**Hand-over note: site-power plug, after the visit to the hire company**

The customer hires out power distribution for building sites and outdoor events. They need a straight, rewireable industrial plug for 16 A and 250 V, two poles and earth, blue, earth at 6 h. It is sold without a cable, and an electrician wires it on site. Volume is 200,000 a year.

**It must fit**
- Sockets to IEC 60309-2. The shroud is 43.5 mm outside, at least 37.9 mm inside and 37 mm deep. The key is 6 mm wide and 3 mm high.
- Pins stand on a 17.5 mm circle, 120° apart: earth 7 mm, beside the key, and two of 5 mm. They are 36 to 37 mm long.
- The socket's sprung lid holds the plug by a lug opposite the key. Its square rear face lies 77 to 78 mm behind the mouth, its tip is 29 to 31 mm from the axis, and it is 4 to 7 mm wide.
- Round rubber cable of 6.5 to 14 mm, with cores of 1 to 2.5 mm² stripped 10 to 12 mm. The electrician must suit the plug to any cable in that range without extra parts.

**It must stand**
- A pull of 80 N on the cable, with none of it reaching the terminals.
- 50 N along each pin, either way.
- Splashes to IP44 when plugged in, from -25 to +40 °C.
- At least 4 mm between metal of different poles.
- Curious hands: once closed, it opens only with a tool.

**Size:** 145 mm long at most, even with the cable entry slack, because the doors of their cabinets close over the plugs.

**Cost:** 2.50 euros ex works.

**The maker** is a plastics moulder with a small hand-assembly line. Assembly may take one minute a plug. His presses take moulds with two side slides at most, besides a split cavity.

---

### What the brief loads, and where

Three forces matter. The cable is pulled with 80 N, and this must go into the housing before it reaches a core. Each pin sees 50 N both ways, so it needs a solid stop in front and behind. The fitter also tightens the cable entry, for which I allow 5 Nm. Current is mild: a 5 mm pin, made 4.96 mm to leave room for plating, has 19.3 mm², so 16 / 19.3 = 0.83 A/mm².

All positions below count from the plug's mouth.

### Opening the plug: across, not along

A body split lengthwise gives good access, but its two seams run some 80 mm each and cross the cable entry's thread. It also needs at least two screws, which cost assembly time.

I split it across, just in front of the terminals. A screwed joint loses here, because the lid lug sits on the rear half and must end up opposite the key on the front half. With a 2 mm pitch, 0.1 mm of dirt or flash shifts the stop by 0.1 / 2 × 360 = 18°.

So it is a bayonet. Three lugs on the front housing, 3 mm thick, slide behind ledges in the rear housing's collar in a 35° turn and meet solid stops. Lugs and ledges overlap by 1.8 mm. They bear on about 25 mm² in all, so three pins pulled with 50 N each, and the 100 N of the joint's ring, give 250 / 25 = 10 MPa. Ribs in the collar bar the two wrong ways of joining. The joint closes in the same sense as the entry tightens, so tightening presses it against its stops.

### A lock without an extra piece

A tongue in the collar, 16 mm long and about 2.2 mm thick, drops behind a nib on the front housing. A separate spring catch would add a piece to buy and fit. The tooth overlaps the nib by 1.1 mm, so the bending strain is about 1.5 × 2.2 × 1.1 / 16² = 1.4 %, under the 2 % or so that dry PA6 takes repeatedly. A small screwdriver in a notch at the tip lifts it, with an estimated 20 N.

### Keeping splashes out of the joint

The spigot's mouth wedges on a tapered lip in the collar. Lugs and lip are sized 0.04 mm tight. That fit alone would save a piece, but it is within the scatter of moulding. The toolmaker can centre it but not narrow the scatter, so some plugs would close with a gap.

So a rubber ring lies in a groove round the lip's foot. It is 1.6 mm high, and the spigot squeezes it to 1.2 mm. Lugs, ledges, spigot and groove may scatter by an estimated 0.2 mm together, which leaves 0.4 - 0.2 = 0.2 mm of squeeze. The ring's own scatter and set, still to be worked out, come off that; if they take it all, the ring must be taller. The ring is 1.1 mm wide and swells to 1.1 × 1.6 / 1.2 = 1.5 mm, for which the groove has room. It pushes back with an estimated 100 N. The ramps on the ledges overcome that during the twist, which takes about 2 Nm.

### Gripping 6.5 to 14 mm of cable

A saddle inside the body would do, but it adds two screws to the assembly minute and can be tightened only with the plug open. I choose a collet of six fingers, closed by a gland nut from outside.

The range sets the finger length. The nut runs 7.5 mm forward and its cone stands at 35° to the axis, so each finger moves 7.5 × tan 35° = 5.25 mm, less 0.15 mm of starting gap. Jaws 14.2 mm across close to about 4 mm. For a finger 2.3 mm thick and of even width, the strain is 1.5 × 2.3 × 5.1 / L². At 20 mm that is 4.4 %, too much for acetal to spring back from. At 38 mm it is 1.2 %, and tapering the finger from 11 to 5.6 mm wide brings it to an estimated 1.05 %.

Fingers of that length behind the housing's tail would make the plug too long: 77 mm to the lid lug, 16 for the thread, 6 for the collet's ring, 38 for the fingers and 15 for the rest of the nut add up to 152 mm. I therefore seat the collet 71.5 mm from the mouth, inside the waist, with its fingers running back under the nut's thread. The plug is then 130.5 mm long with the nut slack and 123 mm with it tight.

The pull goes from teeth to cone, nut, thread and rear housing. Three teeth on each finger turn their square faces against it.

At the entry sits an EPDM membrane with a 5.8 mm hole and three scored rings. The fitter cuts it out to 7.6, 9.4 or 11.2 mm, so one seal serves the whole range.

### Terminals a screwdriver can reach

With all the screws facing away from the key, the way to the earth screws would pass between the live barrels. These are 15.16 - 8 = 7.16 mm apart, and an insulated screwdriver needs 6.6 mm, which leaves 0.28 mm a side for a wall. Facing the key, the ways to the live screws would cut into the wall round the earth barrel. So each terminal's screws point round the plug, and the fitter turns the housing from one to the next.

The core enters a bore 3.4 mm wide and 12 mm deep in the pin's barrel, and an M3.5 screw presses on it. The bore is narrower than the screw, so no strand slips past. It lies 0.8 mm off centre, which gives the live barrel 3.1 mm of thread instead of 2.3 mm. The earth barrel has two screws.

Behind the floor the closest metal is a screw head and the earth barrel: 13.1 - 3 - 4.5 = 5.6 mm. Each barrel stands in its own pocket, with walls of at least 1.4 mm that keep stray strands apart.

### Holding the pins both ways

Each pin is pressed in from behind by a knurled seat until its shoulder meets a boss. That takes the pull of unplugging. Plugging in pushes the pin back, and a ring in the rear housing stands 0.3 mm behind the barrels to stop it. A live barrel meets it on about 4 mm² of flat face, so 50 / 4 = 12.5 MPa, against a yield of some 40 MPa for moist PA6.

### Processes and what they ask

- **Housings:** injection moulded in flame-retardant PA6 V0, with 0.6° of draft. Three windows in the collar form the ledges from outside. The mould halves make two of them, one slide makes the third and one the catch, which uses up the two slides allowed.
- **Gland nut:** injection moulded in PA6, with an unscrewing core for the thread and two slides for the panels on its flats.
- **Collet:** acetal, for its spring and low friction, moulded with the fingers open.
- **Seal and joint ring:** compression moulded EPDM, which stays elastic at -25 °C.
- **Pins:** brass C260, cold headed, drilled, tapped and nickel plated. Turning them from bar of the barrel's diameter would make about 30 g of chips a plug, or 6 tonnes of brass a year. The cost aim rules that out.
- **Bought:** four slotted M3.5 × 8 steel screws with flat points.

### Order of assembly

1. Press the three pins into the front housing, screw holes toward the open side of their pockets.
2. Start the four screws, clear of the bores.
3. Press the seal into the nut, and the joint's ring over the lip in the rear housing.
4. Lay the collet in the rear housing's tail, and run the nut on.
5. Push the halves together and twist until the catch clicks.
6. Gauge the pins and test the insulation.

### Check against the brief

- **Shroud, key and pins:** met. The shroud is 43.5 mm outside, 37 mm deep, 38.1 mm inside at the floor and wider toward the mouth. The key is 6 × 3 mm, the pin circle 17.5 mm. The pins are 36.2 and 36.8 mm long. At 37.9 and 36 mm the bore and the live pins would stand on their lower limits, so both are drawn 0.2 mm above, for scatter.
- **Lid lug:** met, with its rear face at 77.3 mm and 6 mm wide. Its tip is at 30.6 mm, which leaves 0.4 mm to the limit for scatter. The rear face has only 0.3 mm, against which the scatter of both housings must be measured before release.
- **Cable 6.5 to 14 mm, no extra parts:** met by size. A 14 mm sheath has only 0.1 mm a side in the open jaws, so an oval one will need pushing.
- **Cores of 1 to 2.5 mm²:** met. At the screw's stop 0.6 mm² of the bore is left, less than the smallest core.
- **80 N on the cable:** to be tested. With 5 Nm on the nut and a 10 mm cable, I estimate 52 MPa at the finger roots against a yield of 65. A 6.5 mm cable bends them 3.85 mm instead of 2.1 mm. That stress has still to be worked out; past the yield, the fingers or the torque must change.
- **50 N on each pin:** met in strength by the stops in front and behind. If the knurl slips, though, a live pin is left 36.2 - 0.3 = 35.9 mm long, under the 36 mm. It must be shown to hold 50 N, or be made tighter.
- **IP44:** to be tested. The joint's ring keeps an estimated 0.2 mm of squeeze at the worst of the housings' scatter, at the cost of a piece and a stiffer twist. The plug must pass the splash test before release.
- **-25 to +40 °C:** to be tested, chiefly on seal, joint ring and catch.
- **4 mm between poles:** met, 5.6 mm.
- **Opens only with a tool:** to be tested on the joint between the housings, where a hard twist by hand loads the catch, and missed by the cable entry. The nut has no lock, so a strong hand can undo it and open the tail. Before release it needs one that only a tool releases, tested against a hard twist. Its form has still to be worked out: it must hold wherever the nut stops along its 7.5 mm, and the moulds of nut and rear housing have no slide to spare. The model lacks this lock. The catch has about 0.4 mm of room to drop, to cover moulding scatter, so the locked halves can turn 1.7° against the friction of lip and ring.
- **145 mm long:** met, 130.5 mm with the nut slack and 138.5 mm where its thread lets go.
- **One minute of assembly:** to be tested. No screw holds the housings or the cable. The 13 pieces leave 60 / 13 = 4.6 s each; if a trial runs over, the pins must be pressed in together.
- **Two side slides:** met by the rear housing and the nut. Those for the front housing's nib and lugs are to be laid out with the toolmaker.
- **2.50 euros:** not costed, which must be done before the moulds are ordered. The headed pins and the moulded catch serve it; the joint's ring and the nut's lock add to it.
- **Mass:** no target was set. I aimed at 120 g and estimate 134 g; the long collet and barrels cost the difference.

design.py (build123d, millimetres) builds the pieces and their assembly, and ends with product, the parts list, where each made piece names the folder of its shop programs. Its other words: bodies: what moves as one, the first standing still; joins: how the copies of a body hold; joints: a tree, each at 0 in the pose drawn; after: joints that move first; holds_by: the pair that keeps a setting, or hand, or load; lifted: off the floor for this move; stops: copies that meet at the end of a range; followers: pushed along until they touch; order: each copy with the way it comes from, and how far; show: about six seconds of the product at work; comes_out: pulls right out; limbs: a latch, tab or flap that bends as part of its piece; yearly: how many are made in a year; spec: the ratings, loads, sizes and flows of such a product; turn: leaves its place by turning; tools: tool points with their payload.

FILE: design.py
"""CEE 16 A 2P+E cable plug: IEC 60309-2, 250 V, earth at 6 h, IP44.

Every piece but the screw is drawn along Z, with z = 0 at the plug's mouth. Angles count from the key, which points to +X.
"""
from math import asin, atan2, degrees, radians, sin, tan

from build123d import *


DRAFT, PLAY, WALL = 0.6, 0.2, 2.1

# Mating face: IEC 60309-2, 16 A, 2P+E
SHROUD_R, SHROUD_BORE_R, SHROUD_DEPTH = 43.5 / 2, 38.1 / 2, 37  # the bore may not fall below 37.9
KEY_W, KEY_H = 6, 3
PIN_CIRCLE_R, LIVE_D, EARTH_D = 17.5 / 2, 5, 7
HOOK_Z, HOOK_R, HOOK_W = 77.3, 30.6, 6  # the lug behind which the socket's lid falls

# Front housing
BAND_L, NECK_R = 9, 21
PANEL_Z, PANEL_L, PANEL_W, PANEL_DEPTH = 21.3, 21.5, 30, 0.3  # rating panel
STEP_Z, FLANGE_END, FLANGE_R = 33.8, 39.7, 25.6
TAB_R, TAB_TIP = 6.5, 29.5
SPIGOT_R, SPIGOT_BORE_R = 22, 20
SHOULDER_Z, POCKET_END, POCKET_L, POCKET_WALL = 45, 60.5, 5.5, 1.4  # terminal pockets
DRIVER_WAY_W = 6.6  # takes an insulated screwdriver with a 5.5 blade

# Twist lock
LUGS, STOP_ANGLE, WINDOW_ARC, WINDOW_Z, WINDOW_END = 3, 90, 44, 44, 48.3
LUG_Z, LUG_T, LUG_R, LUG_ARC, LUG_PLAY_ARC, LOCK_TURN = 44.6, 3, 24, 24, 0.3, 35
LOCK_GRIP = 0.04  # locked, the ledges press on the lugs and wedge the spigot on its lip by this much
LEDGE_Z, LEDGE_R, LEDGE_ARC, RAMP_ARC, STOP_ARC = LUG_Z + LOCK_GRIP, SPIGOT_R + PLAY, 27, 15, 5
LIP_H, LIP_R = 3, 20.5  # the tapered lip that centres the spigot's mouth
GASKET_Z, GASKET_R, GASKET_W, GASKET_GRIP = WINDOW_END + 1.2, LIP_R + LOCK_GRIP, 1.5, 0.1  # a ring round the lip's foot, against splashes; free, it is 1.6 high and 1.1 wide
CATCH_ROOT, CATCH_TIP, CATCH_END, CATCH_SLIT = -6, 10, 47.3, 1  # a tongue in the collar, behind the thumb tab
CATCH_ROOM = 0.5  # between the catch's tip and the nib, toward which the tip swings as it lifts
CATCH_BITE, CATCH_LIFT, NIB_Y, NIB_W = 1, 6, CATCH_TIP + CATCH_ROOM, 2.5
PRY_X, PRY_H, PRY_DEPTH, PRY_W = 21.8, 1.3, 1.5, 4  # notch for a 0.5 x 3 blade, just above the nib
KEY_RIB_ARC = 94  # from a stop back to the rib that bars the nib, so that the halves join one way only

# Rear housing
COLLAR_Z, COLLAR_END, COLLAR_R, COLLAR_EDGE = 40.4, GASKET_Z + WALL, 26.5, 0.7
CHAMBER_END, CHAMBER_R, WAIST_R = 60.7, 20.4, 17.1
GROOVES, GROOVE_Z, GROOVE_PITCH, GROOVE_R, GROOVE_DEPTH = 3, 69, 7, 3, 0.4
HOOK_RIM, HOOK_CAP_L, HOOK_WEB, HOOK_FOOT_Z = 1.8, 4.6, 2, 58
GUARD_Z, GUARD_END, GUARD_R = 101.3, 104.5, 20.6
BACKSTOP_Z, BACKSTOP_R, BACKSTOP_T = 61.3, 11.2, 1.7  # a ring close behind the barrels takes the push of plugging in
SEAT_Z, TAIL_BORE_R = 71.5, 14.7
THREAD_D, THREAD_PITCH, THREAD_Z, TAIL_END = 36, 2, 105.2, 121
RIB_R, RIB_W, RIB_H = 13.6, 1.4, 8  # pointed keys for the collet

# Pins and terminals
LIVE_TIP, EARTH_TIP, NOSE = 0.8, 0.2, 0.4  # tips behind the mouth; nose radius over pin diameter
PIN_UNDER = 0.04  # the shanks are sized to the middle of the standard's tolerance, which leaves room for the nickel
KNURL_OVER, KNURL_GRIP, KNURL_LEAD = 0.5, 0.08, 1  # the seat is drawn plain; the knurl's crests rise about 0.15 a side above it
LIVE_BARREL_D, EARTH_BARREL_D, BARREL_END, BARREL_EDGE = 8, 9, 61, 0.3
WIRE_BORE_D, WIRE_MOUTH_D, WIRE_BORE_L = 3.4, 4, 12  # for cores of 1 to 2.5 mm2; narrower than the screw, so that no strand slips past it
BORE_OFFSET, TAP_PAST = 0.8, 0.8  # the bore lies off the axis, to leave wall for the thread, which runs on past its middle
LIVE_SCREWS, EARTH_SCREWS = (56,), (51.5, 57.8)
SCREW_D, SCREW_PITCH, SCREW_L, POINT_D, HEAD_D, HEAD_H = 3.5, 0.6, 8, 2.2, 6, 2.4  # ISO 1207 M3.5 x 8, flat point ISO 4753
SCREW_TRAVEL = 3  # from clear of the bore, as sold, to its far wall

NUT_Z, NUT_BAND_END, NUT_END, NUT_CHAMFER, NUT_CLOCK = 104, 115.8, 130.5, 1, 247
FLATS, FLAT_R, CORNER_R, CROWN_R, NOTCH_R, NOTCH_DEPTH = 6, 22.3, 24.1, 75, 2.2, 1.4
CAP_R, FLUTES, FLUTE_R, FLUTE_DEPTH = 20.8, 12, 2.2, 0.9
NUT_PANEL_Z = 109.8
NUT_PANELS = ((180, -2.5, 9, 3.5, -0.6), (240, 1.5, 6.5, 4, 0.2), (300, -2.5, 2, 5, -0.4))  # flat, offset, width, length, height over the crown
DIMPLE_FLAT, DIMPLE_AT, DIMPLE_R, DIMPLE_DEPTH = 240, (-4.3, 1.5), 0.6, 0.5
RELIEF_ANGLE, RELIEF_W, RELIEF_L = 300, 10.5, 2.5  # in the mouth of the skirt
NUT_THREAD_Z, NUT_FLOOR_Z = 113, 128.5
CONE_Z, CONE_R, CONE_ANGLE, THROAT_R, ENTRY_R = 115, 13.4, 35, 7.7, 9
SEAL_GROOVE_Z, SEAL_GROOVE_R, SEAL_GROOVE_W, CORING_Z = 124, 10.6, 2.2, 120.5  # the groove runs on under the seal and cores out the cone

# Collet and seal, for cable of 6.5 to 14
RING_END, RING_R, KEYWAY_MOUTH_W = 77.5, TAIL_BORE_R - PLAY, 7
FINGERS, FINGER_R, FINGER_T, FINGER_W, FINGER_TIP_W = 6, 12.9, 2.3, 11, 5.6  # long flat leaves: they close the jaws to about 4 across within 1.1 % of strain
FINGER_END, ROOT_FILLET, FINGER_TILT = 119, 0.7, 7.7
KNUCKLE_Z, NOSE_ANGLE, NOSE_CROWN_R = 115.5, CONE_ANGLE + 1, 9  # the cone bears at the knuckle, over the middle tooth
JAW_R, JAW_W, JAW_ROOT_W, JAW_LEAD = 7.1, 2, 4, 1.5
TEETH, TOOTH_L, TOOTH_H = 3, 2.5, 0.35
SEAL_T, SEAL_SQUEEZE = 1.4, 0.25  # its rim is drawn at its free size, this much into each wall of the groove
SEAL_HOLES, SEAL_SCORE = (5.8, 7.6, 9.4, 11.2), 0.5  # as sold, then cut out along a score: for cable from 6.5, 8.2, 10 and 12

STOPS = [STOP_ANGLE + i * 360 // LUGS for i in range(LUGS)]
EARTH_SPOT, *LIVE_SPOTS = PolarLocations(PIN_CIRCLE_R, 3).locations  # at each, y runs round the plug, toward the screwdriver
CONTACTS = [*((spot, LIVE_D, LIVE_BARREL_D, LIVE_SCREWS) for spot in LIVE_SPOTS), (EARTH_SPOT, EARTH_D, EARTH_BARREL_D, EARTH_SCREWS)]
CONE_END, NUT_TRAVEL = CONE_Z + (CONE_R - THROAT_R) / tan(radians(CONE_ANGLE)), NUT_FLOOR_Z - TAIL_END
FOOT = (Align.CENTER, Align.CENTER, Align.MIN)


def lean(height):
    """What the draft adds over a height."""
    return height * tan(radians(DRAFT))


def section(*corners, plane=Plane.XZ):
    """A face through corners (r, z), or (r, z, radius) where they are rounded."""
    with BuildSketch(plane) as sketch:
        with BuildLine():
            Polyline([c[:2] for c in corners], close=True)
        make_face()
        for r, z, radius in (c for c in corners if len(c) == 3):
            fillet(sketch.vertices().sort_by_distance((r, z, 0))[0], radius)
    return sketch.sketch


def turned(angle, *at):
    return Vector(*at).rotate(Axis.Z, angle)


def facing(angle, r=0, z=0):
    """The plane that looks outward at an angle: its x runs round the plug, its y along it."""
    return Plane(turned(angle, r, 0, z), x_dir=turned(angle, 0, 1), z_dir=turned(angle, 1, 0))


def sector(start, arc):
    """The corners of a slice that reaches from the axis to beyond the collar."""
    return [(0, 0), turned(start, 2 * COLLAR_R, 0), turned(start + arc, 2 * COLLAR_R, 0)]


def terminal_pocket(barrel_d):
    """A wall round a barrel, open to the rear and toward the screwdriver, and the boss that grips the knurl."""
    height, forward = POCKET_END - FLANGE_END, (Align.CENTER, Align.MIN)
    bore_r, way_w, wall = (barrel_d + PLAY) / 2 + lean(POCKET_END - SHOULDER_Z), DRIVER_WAY_W + 2 * lean(height), POCKET_WALL + lean(height)
    with BuildPart() as pocket:
        with BuildSketch(Plane.XY.offset(FLANGE_END)):
            Circle(bore_r + wall)
            Rectangle(way_w + 2 * wall, POCKET_L, align=forward)
        extrude(amount=height, taper=DRAFT)
        with BuildSketch(Plane.XY.offset(POCKET_END)):
            Circle(bore_r)
            Rectangle(way_w, 2 * POCKET_L, align=forward)
        extrude(amount=-height, taper=DRAFT, mode=Mode.SUBTRACT)
        with BuildSketch(Plane.XY.offset(FLANGE_END)):
            Circle(bore_r + 0.6)
        extrude(amount=SHOULDER_Z - FLANGE_END, taper=DRAFT)
    return pocket.part


def make_front_housing():
    spigot_l = WINDOW_END - FLANGE_END
    with BuildPart() as panel:
        with BuildSketch(facing(90, z=PANEL_Z)):
            RectangleRounded(PANEL_W, PANEL_L, 2.5)
        extrude(amount=SHROUD_R)
        Cylinder(NECK_R - PANEL_DEPTH, STEP_Z, align=FOOT, mode=Mode.SUBTRACT)
    with BuildPart() as housing:
        revolve(section(
            (0, SHROUD_DEPTH), (SHROUD_BORE_R, SHROUD_DEPTH, 0.4), (SHROUD_BORE_R + lean(SHROUD_DEPTH), 0, 0.5), (SHROUD_R, 0, 0.5),
            (SHROUD_R, BAND_L), (NECK_R, BAND_L + 0.8), (NECK_R, STEP_Z - 0.7), (SHROUD_R, STEP_Z, 0.8), (SHROUD_R, SHROUD_DEPTH, 0.4),
            (FLANGE_R, SHROUD_DEPTH + 0.1, 0.8), (FLANGE_R, FLANGE_END - 0.1, 0.8), (SPIGOT_R, FLANGE_END, 0.4), (SPIGOT_R - lean(spigot_l), WINDOW_END, 0.3),
            (LIP_R, WINDOW_END, 0.3), (SPIGOT_BORE_R, WINDOW_END - LIP_H), (SPIGOT_BORE_R - lean(spigot_l), FLANGE_END, 0.5), (0, FLANGE_END)), Axis.Z)
        add(panel, mode=Mode.SUBTRACT)
        with BuildSketch():  # key
            with Locations((SHROUD_R + KEY_H - KEY_W / 2, 0)):
                Circle(KEY_W / 2)
                Rectangle(KEY_H / 2, KEY_W, align=(Align.MAX, Align.CENTER))
            Circle(SHROUD_R - 1, mode=Mode.SUBTRACT)
        extrude(amount=BAND_L)
        with BuildSketch(Plane.XY.offset(SHROUD_DEPTH + 0.3)):  # thumb tab
            with Locations((TAB_TIP - TAB_R, 0)):
                Circle(TAB_R)
            Circle(FLANGE_R - 2, mode=Mode.SUBTRACT)
        extrude(amount=FLANGE_END - SHROUD_DEPTH - 0.6)
        fillet(housing.edges().filter_by(GeomType.CIRCLE).filter_by(lambda edge: abs(edge.radius - TAB_R) < 0.01), 0.5)
        with BuildSketch(Plane.XY.offset(LUG_Z)):  # bayonet lugs
            for stop in STOPS:
                Polygon(sector(stop - LUG_ARC, LUG_ARC - LUG_PLAY_ARC), align=None)
            Circle(LUG_R, mode=Mode.INTERSECT)
            Circle(SPIGOT_R - 1, mode=Mode.SUBTRACT)
        extrude(amount=LUG_T)
        with BuildSketch(Plane.XY.offset(FLANGE_END - 0.2)):  # the nib that the catch drops behind
            with Locations((0, NIB_Y)):
                Rectangle(LUG_R, NIB_W, align=Align.MIN)
            Circle(LUG_R, mode=Mode.INTERSECT)
            Circle(SPIGOT_R - 1, mode=Mode.SUBTRACT)
        extrude(amount=LUG_Z + LUG_T - FLANGE_END, taper=DRAFT)
        for spot, d, barrel_d, _ in CONTACTS:
            with Locations(spot):
                add(terminal_pocket(barrel_d))
                Cylinder((d + KNURL_OVER - KNURL_GRIP) / 2, SHOULDER_Z, align=FOOT, mode=Mode.SUBTRACT)
    return housing.part


def window(stop):
    """The opening behind a ledge, with the ledge's ramp, up to its stop. It is cut square to the mould's parting, or along it where it crosses it."""
    look = 90 * round((stop - WINDOW_ARC / 2) / 90)
    start, foot, top, end = (r * sin(radians(stop - arc - look)) for r, arc in
                             ((COLLAR_R, WINDOW_ARC), (LUG_R, LEDGE_ARC), (LUG_R, LEDGE_ARC - RAMP_ARC), (COLLAR_R, -STOP_ARC)))
    with BuildPart() as opening:
        extrude(section((start, WINDOW_END), (start, WINDOW_Z), (foot, WINDOW_Z), (top, LEDGE_Z), (end, LEDGE_Z), (end, WINDOW_END), plane=facing(look)),
                amount=3 * COLLAR_R, dir=facing(look).z_dir)
        split(bisect_by=facing(stop - 90))
        Cylinder(SPIGOT_R, COLLAR_END, align=FOOT, mode=Mode.SUBTRACT)
    return opening.part


def catch_slit():
    """The L-shaped slit that frees the catch."""
    tip = CATCH_TIP + 2 * CATCH_SLIT
    with BuildPart() as slit:
        extrude(section((CATCH_ROOT, WINDOW_END), (CATCH_ROOT, CATCH_END), (CATCH_TIP, CATCH_END), (CATCH_TIP, COLLAR_Z), (tip, COLLAR_Z), (tip, WINDOW_END),
                        plane=facing(0)), amount=3 * COLLAR_R, dir=(1, 0, 0))
        Cylinder(SPIGOT_R, COLLAR_END, align=FOOT, mode=Mode.SUBTRACT)
    return slit.part


def pry_notch():
    """A notch in the catch's tip and a flat on the collar before it: a blade goes in along the flat and, rocked on its edge, lifts the catch by the notch's roof."""
    bottom, roof, out = CATCH_TIP - PRY_DEPTH, PRY_X + PRY_H, CATCH_TIP + 6
    with BuildPart() as notch:
        extrude(section((PRY_X + 0.4, bottom), (roof, bottom), (roof, CATCH_TIP), (COLLAR_R, CATCH_TIP), (COLLAR_R, out), (PRY_X, out), (PRY_X, CATCH_TIP),
                        plane=Plane.XY.offset(COLLAR_Z + PRY_W)), amount=COLLAR_Z, dir=(0, 0, -1))
    return notch.part


def lid_hook():
    """A rimmed gusset opposite the key: a ramp in front for the socket's lid, a square face behind."""
    root, sunk, cap_z = 2 - WAIST_R, 4 - WAIST_R, HOOK_Z - HOOK_CAP_L
    with BuildPart() as hook:
        extrude(section((root, HOOK_FOOT_Z), (root, HOOK_Z), (-HOOK_R, HOOK_Z, 0.7), (-HOOK_R, cap_z, 0.7)), amount=HOOK_W / 2, both=True, taper=2 * DRAFT)
        fillet(hook.edges().group_by(Axis.Y)[0] + hook.edges().group_by(Axis.Y)[-1], 0.4)
        recess = extrude(section((sunk, HOOK_Z - HOOK_RIM), (HOOK_RIM - HOOK_R, HOOK_Z - HOOK_RIM, 0.4), (HOOK_RIM - HOOK_R, cap_z + 0.8, 0.4),
                                 (sunk, HOOK_FOOT_Z + 0.6), plane=Plane.XZ.offset(HOOK_W / 2)),
                         amount=(HOOK_W - HOOK_WEB) / 2, dir=(0, 1, 0), taper=2 * DRAFT, mode=Mode.SUBTRACT)
        mirror(recess, Plane.XZ, mode=Mode.SUBTRACT)
    return hook.part


def make_rear_housing():
    bore_r, lip_z, depth = LUG_R + PLAY, WINDOW_END - LIP_H, WINDOW_END - COLLAR_Z
    chamber_bore, waist_bore, thread_r = CHAMBER_R - WALL, WAIST_R - WALL, THREAD_D / 2
    backstop_out, backstop_lean = BACKSTOP_R + BACKSTOP_T, lean(SEAT_Z - BACKSTOP_Z)
    groove_out, groove_lean = LEDGE_R - PLAY / 2, lean(GASKET_Z - WINDOW_END)
    tooth_r = LUG_R - CATCH_BITE - PLAY / 2
    tooth_arc = degrees(asin(CATCH_TIP / tooth_r))
    with BuildPart() as housing:
        revolve(section(
            (0, COLLAR_Z), (COLLAR_R, COLLAR_Z, 0.5), (COLLAR_R, COLLAR_END, COLLAR_EDGE), (CHAMBER_R, COLLAR_END + 0.2, 0.5), (CHAMBER_R, CHAMBER_END, 1.2),
            (WAIST_R, CHAMBER_END + 1.5, 1), (WAIST_R, GUARD_Z - 0.2, 1), (GUARD_R, GUARD_Z, 1), (GUARD_R, GUARD_END - 0.1, 0.3), (thread_r, GUARD_END, 0.5),
            (thread_r, TAIL_END - 1), (thread_r - 1, TAIL_END), (0, TAIL_END)), Axis.Z)
        with Locations([(0, 0, GROOVE_Z + i * GROOVE_PITCH) for i in range(GROOVES)]):
            Torus(WAIST_R - GROOVE_DEPTH + GROOVE_R, GROOVE_R, mode=Mode.SUBTRACT)
        add(lid_hook())
        revolve(section(  # the bore: the joint ring's groove, lip, chamber, the backstop that stands on the collet's seat, and tail
            (0, COLLAR_Z), (bore_r + lean(depth), COLLAR_Z), (bore_r, WINDOW_END), (groove_out, WINDOW_END), (groove_out - groove_lean, GASKET_Z, 0.2),
            (GASKET_R + groove_lean, GASKET_Z, 0.2), (GASKET_R, WINDOW_END), (SPIGOT_BORE_R + LOCK_GRIP, lip_z, 0.5),
            (chamber_bore, lip_z, 0.3), (chamber_bore - lean(CHAMBER_END - lip_z), CHAMBER_END - 1.4, 0.5), (waist_bore, CHAMBER_END + 0.2, 1.5),
            (waist_bore - lean(SEAT_Z - CHAMBER_END), SEAT_Z - WALL, 0.5), (backstop_out + backstop_lean, SEAT_Z - WALL, 0.5), (backstop_out, BACKSTOP_Z, 0.3),
            (BACKSTOP_R, BACKSTOP_Z, 0.3), (BACKSTOP_R + backstop_lean, SEAT_Z, 0.4), (TAIL_BORE_R, SEAT_Z, 0.15),
            (TAIL_BORE_R + lean(TAIL_END - SEAT_Z), TAIL_END), (0, TAIL_END)), Axis.Z, mode=Mode.SUBTRACT)
        with BuildSketch(Plane.XY.offset(WINDOW_END)):  # ledges and their stops
            for stop in STOPS:
                Polygon(sector(stop - LEDGE_ARC, LEDGE_ARC + STOP_ARC), align=None)
            for stop in STOPS[1:]:  # away from the catch: a stop for opening, and the rib that bars the nib
                Polygon(sector(stop - LUG_ARC - LOCK_TURN - LUG_PLAY_ARC - STOP_ARC, STOP_ARC), align=None)
                Polygon(sector(stop - KEY_RIB_ARC, STOP_ARC), align=None)
            Circle(bore_r + 1, mode=Mode.INTERSECT)
            Circle(LEDGE_R, mode=Mode.SUBTRACT)
        extrude(amount=0.5 - depth, taper=DRAFT)
        with BuildSketch(Plane.XY.offset(CATCH_END)):  # the catch's tooth: a long ramp, which the slit cuts off square
            with BuildLine():
                ramp = ThreePointArc([turned(tooth_arc * k, bore_r + 0.1 - (bore_r + 0.1 - tooth_r) * k, 0) for k in (0, 0.5, 1.05)])
                Polyline(ramp @ 1, turned(tooth_arc * 1.05, bore_r + 1, 0), (bore_r + 1, 0), ramp @ 0)
            make_face()
        extrude(amount=CATCH_END - COLLAR_Z - 0.5, dir=(0, 0, -1), taper=DRAFT)
        add([catch_slit(), pry_notch(), *(window(stop) for stop in STOPS)], mode=Mode.SUBTRACT)
        with BuildSketch([facing(360 / FINGERS * i, RIB_R, SEAT_Z) for i in range(FINGERS)]):  # ribs that key the collet
            Trapezoid(RIB_W, RIB_H - 2, 90 - DRAFT, align=(Align.CENTER, Align.MIN))
            Polygon((RIB_W / 2 - lean(RIB_H - 2), RIB_H - 2), (0.3, RIB_H), (-0.3, RIB_H), (lean(RIB_H - 2) - RIB_W / 2, RIB_H - 2), align=None)
        extrude(amount=WALL)
    return housing.part


def pin(d, tip, barrel_d, screws):
    """A contact pin with a knurled seat and a pillar terminal; its screw holes look toward +Y."""
    r, seat_r, barrel_r, bore_r = (d - PIN_UNDER) / 2, (d + KNURL_OVER) / 2, barrel_d / 2, WIRE_BORE_D / 2
    with BuildPart() as part:
        revolve(section((0, tip), (r, tip, NOSE * d), (r, SHROUD_DEPTH), (seat_r, SHROUD_DEPTH + KNURL_LEAD), (seat_r, SHOULDER_Z),
                        (barrel_r, SHOULDER_Z, BARREL_EDGE), (barrel_r, BARREL_END, BARREL_EDGE), (0, BARREL_END)), Axis.Z)
        with Locations((0, -BORE_OFFSET, BARREL_END)):
            CounterSinkHole(bore_r, WIRE_MOUTH_D / 2, WIRE_BORE_L, counter_sink_angle=90)
            with Locations(Pos(0, 0, -WIRE_BORE_L) * Rot(180, 0, 0)):
                Cone(bore_r, 0, bore_r / tan(radians(118 / 2)), align=FOOT, mode=Mode.SUBTRACT)
        with Locations([facing(90, -BORE_OFFSET - TAP_PAST, z) for z in screws]):
            Cylinder(SCREW_D / 2, barrel_d, align=FOOT, mode=Mode.SUBTRACT)
    return part.part


def make_live_pin():
    return pin(LIVE_D, LIVE_TIP, LIVE_BARREL_D, LIVE_SCREWS)


def make_earth_pin():
    return pin(EARTH_D, EARTH_TIP, EARTH_BARREL_D, EARTH_SCREWS)


def make_terminal_screw():
    r = SCREW_D / 2
    with BuildPart() as screw:
        revolve(section((0, -SCREW_L), (POINT_D / 2, -SCREW_L), (r, r - POINT_D / 2 - SCREW_L), (r, 0), (HEAD_D / 2, 0), (HEAD_D / 2, HEAD_H, 0.5), (0, HEAD_H)), Axis.Z)
        with Locations((0, 0, HEAD_H)):
            Box(HEAD_D, 1, 2, mode=Mode.SUBTRACT)
    return screw.part


def finger():
    """A flat leaf with a jaw at its end; the teeth's square faces look forward, against the cable's pull."""
    inner, rise = FINGER_R - FINGER_T, lean(FINGER_END - RING_END)
    sunk, root_w, foot_w = RING_END - 1, FINGER_W / 2, FINGER_W / 2 + 1
    teeth = [(JAW_R + h, FINGER_END - JAW_LEAD - i * TOOTH_L) for i in range(TEETH) for h in (0, TOOTH_H)]
    with BuildPart() as jaw:
        extrude(section((inner + 1, FINGER_END), (JAW_R + JAW_LEAD, FINGER_END), *teeth, (inner + 1, teeth[-1][1] - 2)), amount=JAW_ROOT_W, both=True)
        extrude(section((JAW_R, -JAW_W / 2), (inner + 1, -JAW_ROOT_W / 2), (inner + 1, JAW_ROOT_W / 2), (JAW_R, JAW_W / 2), plane=Plane.XY),
                amount=FINGER_END, dir=(0, 0, 1), mode=Mode.INTERSECT)
    with BuildPart() as leaf:
        extrude(section((-foot_w, sunk), (foot_w, sunk), (foot_w, RING_END), (root_w, RING_END, ROOT_FILLET), (FINGER_TIP_W / 2, FINGER_END),
                        (-FINGER_TIP_W / 2, FINGER_END), (-root_w, RING_END, ROOT_FILLET), (-foot_w, RING_END), plane=facing(0)), amount=RING_R, dir=(1, 0, 0))
        extrude(section((inner + lean(FINGER_END - sunk), sunk), (RING_R, sunk), (RING_R, RING_END), (FINGER_R + rise, RING_END, ROOT_FILLET),
                        (FINGER_R, FINGER_END), (inner, FINGER_END)), amount=FINGER_W, both=True, mode=Mode.INTERSECT)
        add(jaw)
        with BuildSketch(Plane(Pos(FINGER_R, 0, KNUCKLE_Z) * Rot(0, -NOSE_ANGLE, 0))):  # the nose is crowned to the cone's narrow end
            Rectangle(FINGER_W, FINGER_W)
            with Locations((-NOSE_CROWN_R, 0)):
                Circle(NOSE_CROWN_R, mode=Mode.SUBTRACT)
        extrude(amount=FINGER_TIP_W, both=True, mode=Mode.SUBTRACT)
    return leaf.part


def collet_bore(end):
    """The six-sided room between the fingers, from the collet's foot up to an end."""
    with BuildPart() as bore:
        with BuildSketch(Plane.XY.offset(SEAT_Z)) as outline:
            RegularPolygon(FINGER_R - FINGER_T + lean(FINGER_END - SEAT_Z), FINGERS, major_radius=False, rotation=180 / FINGERS)
            chamfer(outline.vertices(), ROOT_FILLET)
        extrude(amount=end - SEAT_Z, taper=DRAFT)
    return bore.part


def make_collet():
    height, leaf = RING_END - SEAT_Z, finger()
    with BuildPart() as collet:
        with Locations((0, 0, SEAT_Z)):
            Cylinder(RING_R + 1, height, align=FOOT)
        with PolarLocations(0, FINGERS):
            add(leaf)
        revolve(section((0, SEAT_Z), (RING_R - lean(height), SEAT_Z, 0.3), (RING_R, RING_END), (RING_R - lean(FINGER_END - RING_END), FINGER_END), (0, FINGER_END)),
                Axis.Z, mode=Mode.INTERSECT)
        add(collet_bore(RING_END + 2 * ROOT_FILLET), mode=Mode.SUBTRACT)
        with BuildSketch([facing(360 / FINGERS * i, RIB_R - PLAY, SEAT_Z) for i in range(FINGERS)]):  # keyways, flared to find the ribs
            Trapezoid(KEYWAY_MOUTH_W, height / 2, 45, align=(Align.CENTER, Align.MIN))
            Trapezoid(RIB_W + 2 * PLAY + 2 * lean(RIB_H), RIB_H, 90 - DRAFT, align=(Align.CENTER, Align.MIN))
        extrude(amount=WALL, mode=Mode.SUBTRACT)
    return collet.part


def make_cable_seal():
    """A rim that is pressed into the nut, and a scored membrane that stretches over the sheath."""
    inner, outer, front = SEAL_GROOVE_R - SEAL_SQUEEZE, SEAL_GROOVE_R + SEAL_GROOVE_W + SEAL_SQUEEZE, NUT_END - SEAL_T
    scores = [(d / 2 + side * SEAL_SCORE / 2, NUT_END - (0 if side else SEAL_SCORE)) for d in SEAL_HOLES[1:] for side in (-1, 0, 1)]
    with BuildPart() as seal:
        revolve(section((SEAL_HOLES[0] / 2, front), (SEAL_HOLES[0] / 2, NUT_END, 0.3), *scores, (outer, NUT_END, 0.5), (outer, SEAL_GROOVE_Z + 1, 1),
                        (inner, SEAL_GROOVE_Z + 1, 1), (inner, front, 0.3)), Axis.Z)
    return seal.part


def make_joint_ring():
    """The ring that seals the joint between the housings, drawn as the spigot squeezes it."""
    inner = GASKET_R - GASKET_GRIP
    with BuildPart() as ring:
        revolve(section((inner, WINDOW_END), (inner + GASKET_W, WINDOW_END), (inner + GASKET_W, GASKET_Z, 0.3), (inner, GASKET_Z, 0.3)), Axis.Z)
    return ring.part


def make_gland_nut():
    band_l, skirt_r, thread_r = NUT_BAND_END - NUT_Z, GUARD_R + PLAY, THREAD_D / 2
    sleeve_r = TAIL_BORE_R + lean(CONE_Z - NUT_TRAVEL - SEAT_Z) - PLAY
    groove_out, groove_lean = SEAL_GROOVE_R + SEAL_GROOVE_W, lean(NUT_END - SEAL_GROOVE_Z)
    with BuildPart() as nut:
        with BuildSketch(Plane.XY.offset(NUT_Z)):  # crowned flats, a notch at each corner
            Circle(CORNER_R + 2)
            for i in range(FLATS):
                with PolarLocations(CROWN_R - FLAT_R, 1, 360 / FLATS * i):
                    Circle(CROWN_R, mode=Mode.INTERSECT)
            with PolarLocations(CORNER_R - NOTCH_DEPTH + NOTCH_R, FLATS, 180 / FLATS):
                Circle(NOTCH_R, mode=Mode.SUBTRACT)
        extrude(amount=band_l, taper=DRAFT)
        revolve(section((0, NUT_Z), (FLAT_R - 0.3, NUT_Z), (CORNER_R, NUT_Z + NUT_CHAMFER), (CORNER_R - lean(band_l), NUT_BAND_END - NUT_CHAMFER),
                        (FLAT_R - 0.4, NUT_BAND_END), (0, NUT_BAND_END)), Axis.Z, mode=Mode.INTERSECT)
        revolve(section((0, NUT_BAND_END), (CAP_R, NUT_BAND_END), (CAP_R - 0.3, NUT_END, 1.5), (0, NUT_END)), Axis.Z)
        with BuildSketch(Plane.XY.offset(NUT_END)):
            with PolarLocations(CAP_R - FLUTE_DEPTH + FLUTE_R, FLUTES):
                Circle(FLUTE_R)
        extrude(amount=NUT_BAND_END - NUT_END, taper=DRAFT, mode=Mode.SUBTRACT)
        for angle, across, width, length, height in NUT_PANELS:
            with BuildSketch(facing(angle, FLAT_R + height, NUT_PANEL_Z)):
                with Locations((across, 0)):
                    Rectangle(width, length)
            extrude(amount=-1 if height > 0 else 1, taper=-35, mode=Mode.ADD if height > 0 else Mode.SUBTRACT)
        with BuildSketch(facing(DIMPLE_FLAT, FLAT_R - DIMPLE_DEPTH, NUT_PANEL_Z)):
            with Locations(DIMPLE_AT):
                Circle(DIMPLE_R)
        extrude(amount=DIMPLE_DEPTH, taper=-60, mode=Mode.SUBTRACT)
        revolve(section(  # skirt, thread and sleeve fold round the tail as a splash labyrinth; the cone closes the collet; the groove holds the seal
            (0, NUT_Z), (skirt_r + lean(band_l), NUT_Z), (skirt_r, NUT_THREAD_Z, 0.5), (thread_r + 0.6, NUT_THREAD_Z), (thread_r, NUT_THREAD_Z + 0.6),
            (thread_r, NUT_FLOOR_Z, 0.5), (sleeve_r + lean(NUT_FLOOR_Z - CONE_Z), NUT_FLOOR_Z, 0.15), (sleeve_r, CONE_Z, 0.5), (CONE_R, CONE_Z),
            (THROAT_R, CONE_END, 0.5), (ENTRY_R, NUT_END - SEAL_T, 0.5), (SEAL_GROOVE_R, NUT_END - SEAL_T, 0.5), (SEAL_GROOVE_R + groove_lean, SEAL_GROOVE_Z, 0.5),
            (groove_out - SEAL_GROOVE_W / 2, CORING_Z, 0.4), (groove_out - 2 * groove_lean, CORING_Z, 0.4), (groove_out, NUT_END), (0, NUT_END)),
            Axis.Z, mode=Mode.SUBTRACT)
        with Locations(facing(RELIEF_ANGLE, z=NUT_Z)):
            Box(RELIEF_W, RELIEF_L, skirt_r + PLAY, align=(Align.CENTER, Align.MIN, Align.MIN), mode=Mode.SUBTRACT)
    return nut.part


REST_Z = COLLAR_END - COLLAR_EDGE
TILT = degrees(atan2(COLLAR_R - FLAT_R + lean(NUT_BAND_END - NUT_Z), NUT_BAND_END - REST_Z))
POSE = Pos(REST_Z, 0, 0) * Rot(0, TILT, 0) * Pos(-REST_Z, 0, COLLAR_R) * Rot(270 - NUT_CLOCK, 0, 0) * Plane.YZ.location
TERMINALS = [spot * facing(90, WIRE_BORE_D / 2 - BORE_OFFSET + SCREW_L, z).location for spot, *_, screws in CONTACTS for z in screws]

if __name__ == "__main__":
    live_pin, terminal_screw = make_live_pin(), make_terminal_screw()
    assembly = Compound(children=[
        POSE * make_front_housing(),  # Front housing-1
        POSE * make_rear_housing(),  # Rear housing-1
        *[POSE * spot * live_pin for spot in LIVE_SPOTS],  # Live pin
        POSE * EARTH_SPOT * make_earth_pin(),  # Earth pin-1
        *[POSE * place * terminal_screw for place in TERMINALS],  # Terminal screw
        POSE * make_joint_ring(),  # Joint ring-1
        POSE * make_cable_seal(),  # Cable seal-1
        POSE * make_collet(),  # Collet-1
        POSE * Rot(0, 0, NUT_CLOCK) * make_gland_nut(),  # Gland nut-1
    ])


def point(*at):
    return list((POSE * Pos(*at)).position)


def way(*to):
    return list(Vector(point(*to)) - POSE.position)


def thread(male, d, pitch, start, end):
    return {"male": male, "d": d, "pitch": pitch, "from": list(start), "to": list(end)}


def screw_threads(barrel_d, screws):
    return [thread(False, SCREW_D, SCREW_PITCH, (0, barrel_d / 2, z), (0, -BORE_OFFSET - TAP_PAST, z)) for z in screws]


def finger_limb(i):
    """A finger of the collet, which the nut's cone presses inward."""
    angle, root = 360 / FINGERS * i, RING_END + ROOT_FILLET
    outline = [(JAW_R - 0.05, JAW_W / 2), (FINGER_R - FINGER_T, FINGER_W / 2 + 0.05), (FINGER_R + 0.6, FINGER_W / 2 + 0.05)]
    xs, ys, _ = zip(*(turned(angle, r, side * half) for r, half in outline for side in (-1, 1)))
    return {"name": f"finger {i + 1}", "of": "Collet-1", "box": [[min(xs), min(ys), root], [max(xs), max(ys), FINGER_END + 1]],
            "at": point(turned(angle, FINGER_R + lean(FINGER_END - root) - FINGER_T / 2, 0, root)), "axis": way(turned(angle, 0, -1)), "range": [0, FINGER_TILT]}


AXIS, BLUE, OPEN = way(0, 0, 1), "#1767ad plastic", 35
SCREW_AXES = [(POSE * place).z_axis for place in TERMINALS]
NUT_TIGHT, NUT_OFF = (360 * travel / THREAD_PITCH for travel in (-NUT_TRAVEL, TAIL_END - NUT_THREAD_Z))
SCREW_TIGHT = -360 * SCREW_TRAVEL / SCREW_PITCH
SCREW_OUT = 360 * (BORE_OFFSET + (EARTH_BARREL_D - WIRE_BORE_D) / 2) / SCREW_PITCH
OPENED = {"catch": CATCH_LIFT, "twist.turn": LOCK_TURN, "twist.slide": OPEN}
PINS = ["Live pin-1", "Live pin-2", "Earth pin-1"]
SCREWS = [f"Terminal screw-{i + 1}" for i in range(len(TERMINALS))]
CLAMPS = [f"terminal {i + 1}" for i in range(len(TERMINALS))]

product = {
    "name": "CEE 16 A 2P+E cable plug",
    "yearly": 200000,
    "pieces": {
        "Front housing": {"folder": "front_housing", "material": "PA6 V0", "finish": BLUE},
        "Rear housing": {"folder": "rear_housing", "material": "PA6 V0", "finish": BLUE,
                         "threads": [thread(True, THREAD_D, THREAD_PITCH, (0, 0, THREAD_Z), (0, 0, TAIL_END))]},
        "Live pin": {"folder": "live_pin", "material": "brass C260", "finish": "nickel", "threads": screw_threads(LIVE_BARREL_D, LIVE_SCREWS)},
        "Earth pin": {"folder": "earth_pin", "material": "brass C260", "finish": "nickel", "threads": screw_threads(EARTH_BARREL_D, EARTH_SCREWS)},
        "Terminal screw": {"bought": "slotted cheese head screw ISO 1207 M3.5 x 8, class 8.8, flat point, nickel plated", "material": "steel", "finish": "nickel", "grams": 1.05,
                           "threads": [thread(True, SCREW_D, SCREW_PITCH, (0, 0, 0), (0, 0, -SCREW_L))]},
        "Joint ring": {"folder": "joint_ring", "material": "rubber EPDM", "finish": "black rubber"},
        "Cable seal": {"folder": "cable_seal", "material": "rubber EPDM", "finish": "black rubber"},
        "Collet": {"folder": "collet", "material": "acetal (POM)", "finish": "white plastic"},
        "Gland nut": {"folder": "gland_nut", "material": "PA6", "finish": "#c9c5cb plastic",
                      "threads": [thread(False, THREAD_D, THREAD_PITCH, (0, 0, NUT_THREAD_Z), (0, 0, NUT_FLOOR_Z))]},
    },
    # The collet is drawn seated, as a clamped cable leaves it; with the nut off it lies loose in the tail
    "bodies": {"front": ["Front housing-1", *PINS], "rear": ["Rear housing-1", "Joint ring-1", "Collet-1"], "nut": ["Gland nut-1", "Cable seal-1"],
               **{f"screw {i + 1}": [name] for i, name in enumerate(SCREWS)}},
    "joins": [*[[name, "Front housing-1", "press"] for name in PINS], ["Cable seal-1", "Gland nut-1", "press"], ["Joint ring-1", "Rear housing-1", "press"]],
    "joints": [
        # The catch bars the turn and the lugs bar the pull: the catch is lifted for the first degrees only, and the halves part only at the turn's end
        {"name": "twist", "type": "turn-slide", "on": "front", "moves": "rear", "at": point(0, 0, LUG_Z), "axis": AXIS,
         "range": {"turn": [0, LOCK_TURN], "slide": [0, OPEN]}, "after": {"catch": CATCH_LIFT, "twist.turn": LOCK_TURN},
         "comes_out": True, "holds_by": ["Rear housing-1", "Front housing-1"], "lifted": True},
        # Nut and screws run to their stops only while the plug is empty; in use the sheath and the cores stop them sooner
        {"name": "gland", "type": "screw", "on": "rear", "moves": "nut", "at": point(0, 0, TAIL_END), "axis": AXIS, "pitch": THREAD_PITCH,
         "range": [NUT_TIGHT, NUT_OFF], "comes_out": True, "lifted": True},
        *[{"name": name, "type": "screw", "on": "front", "moves": f"screw {i + 1}", "at": list(axis.position), "axis": list(axis.direction), "pitch": SCREW_PITCH,
           "range": [SCREW_TIGHT, SCREW_OUT], "after": OPENED, "comes_out": True, "lifted": True} for i, (name, axis) in enumerate(zip(CLAMPS, SCREW_AXES))],
    ],
    # Catch and fingers bend along their whole length, not about a hinge at the root
    "limbs": [
        {"name": "catch", "of": "Rear housing-1", "at": point(COLLAR_R - WALL, CATCH_ROOT + PLAY, WINDOW_Z), "axis": way(0, 0, -1), "range": [0, CATCH_LIFT],
         "box": [[LIP_R, CATCH_ROOT + PLAY, COLLAR_Z - 0.3], [COLLAR_R + 1, CATCH_TIP + CATCH_SLIT / 2, CATCH_END + CATCH_SLIT / 2]]},
        *[finger_limb(i) for i in range(FINGERS)],
    ],
    "followers": [{"joint": f"finger {i + 1}", "between": [f"finger {i + 1}", "Gland nut-1"], "toward": -1} for i in range(FINGERS)],
    "stops": [*[{"joint": "twist.turn", "at": at, "between": ["Rear housing-1", "Front housing-1"]} for at in (0, LOCK_TURN)],
              {"joint": "gland", "at": NUT_TIGHT, "between": ["Gland nut-1", "Rear housing-1"]},
              *[{"joint": name, "at": SCREW_TIGHT, "between": [screw, contact]} for name, screw, contact in zip(CLAMPS, SCREWS, PINS + PINS[2:])]],
    "order": [
        {"put": ["Front housing-1"]},
        {"put": PINS, "from": AXIS, "travel": 65},
        *[{"put": [screw], "from": list(axis.direction), "travel": 20} for screw, axis in zip(SCREWS, SCREW_AXES)],
        {"group": "gland", "steps": [{"put": ["Gland nut-1"]}, {"put": ["Cable seal-1"], "from": AXIS, "travel": 10}]},
        {"group": "grip", "steps": [{"put": ["Rear housing-1"]}, {"put": ["Joint ring-1"], "from": way(0, 0, -1), "travel": 12},
                                    {"put": ["Collet-1"], "from": AXIS, "travel": 52}, {"put": ["@gland"], "from": AXIS, "travel": 25}]},
        {"put": ["@grip"], "turn": {"at": point(0, 0, LUG_Z), "axis": AXIS, "angle": LOCK_TURN}, "from": AXIS, "travel": 25},
    ],
    "show": [
        {"move": {"catch": CATCH_LIFT}, "seconds": 0.3},
        {"move": {"twist.turn": LOCK_TURN}, "seconds": 0.6},
        {"move": {"twist.slide": OPEN}, "seconds": 0.7},
        {"move": dict.fromkeys(CLAMPS, SCREW_TIGHT), "seconds": 1.3},
        {"move": {"twist.slide": 0}, "seconds": 0.7},
        {"move": {"twist.turn": 0}, "seconds": 0.6},
        {"move": {"catch": 0}, "seconds": 0.2},
        {"move": {"gland": NUT_TIGHT}, "seconds": 1.6},
    ],
    "spec": {
        # 10 kA holds behind the circuit's 16 A fuse; IP44 holds when plugged in, with the cable's sheath through the seal
        "volts": 250, "amps": 16, "hz": 50, "ka": 10, "watts_lost": 0.5, "ip": 44, "grams": 120,
        "mates": [["Front housing-1", "CEE 16 3 plug"]],
        "swap": {"pull": AXIS, "grip": "Rear housing-1", "live": True, "tools": False},
        # The pull of 80 N acts on the cable, and reaches the nut through the collet
        "loads": [{"on": "Gland nut-1", "newtons": 80, "way": AXIS}, *[{"on": name, "newtons": 50, "way": AXIS} for name in PINS],
                  {"joint": "gland", "newton_metres": 5}, *[{"joint": name, "newton_metres": 1.1} for name in CLAMPS]],
    },
}
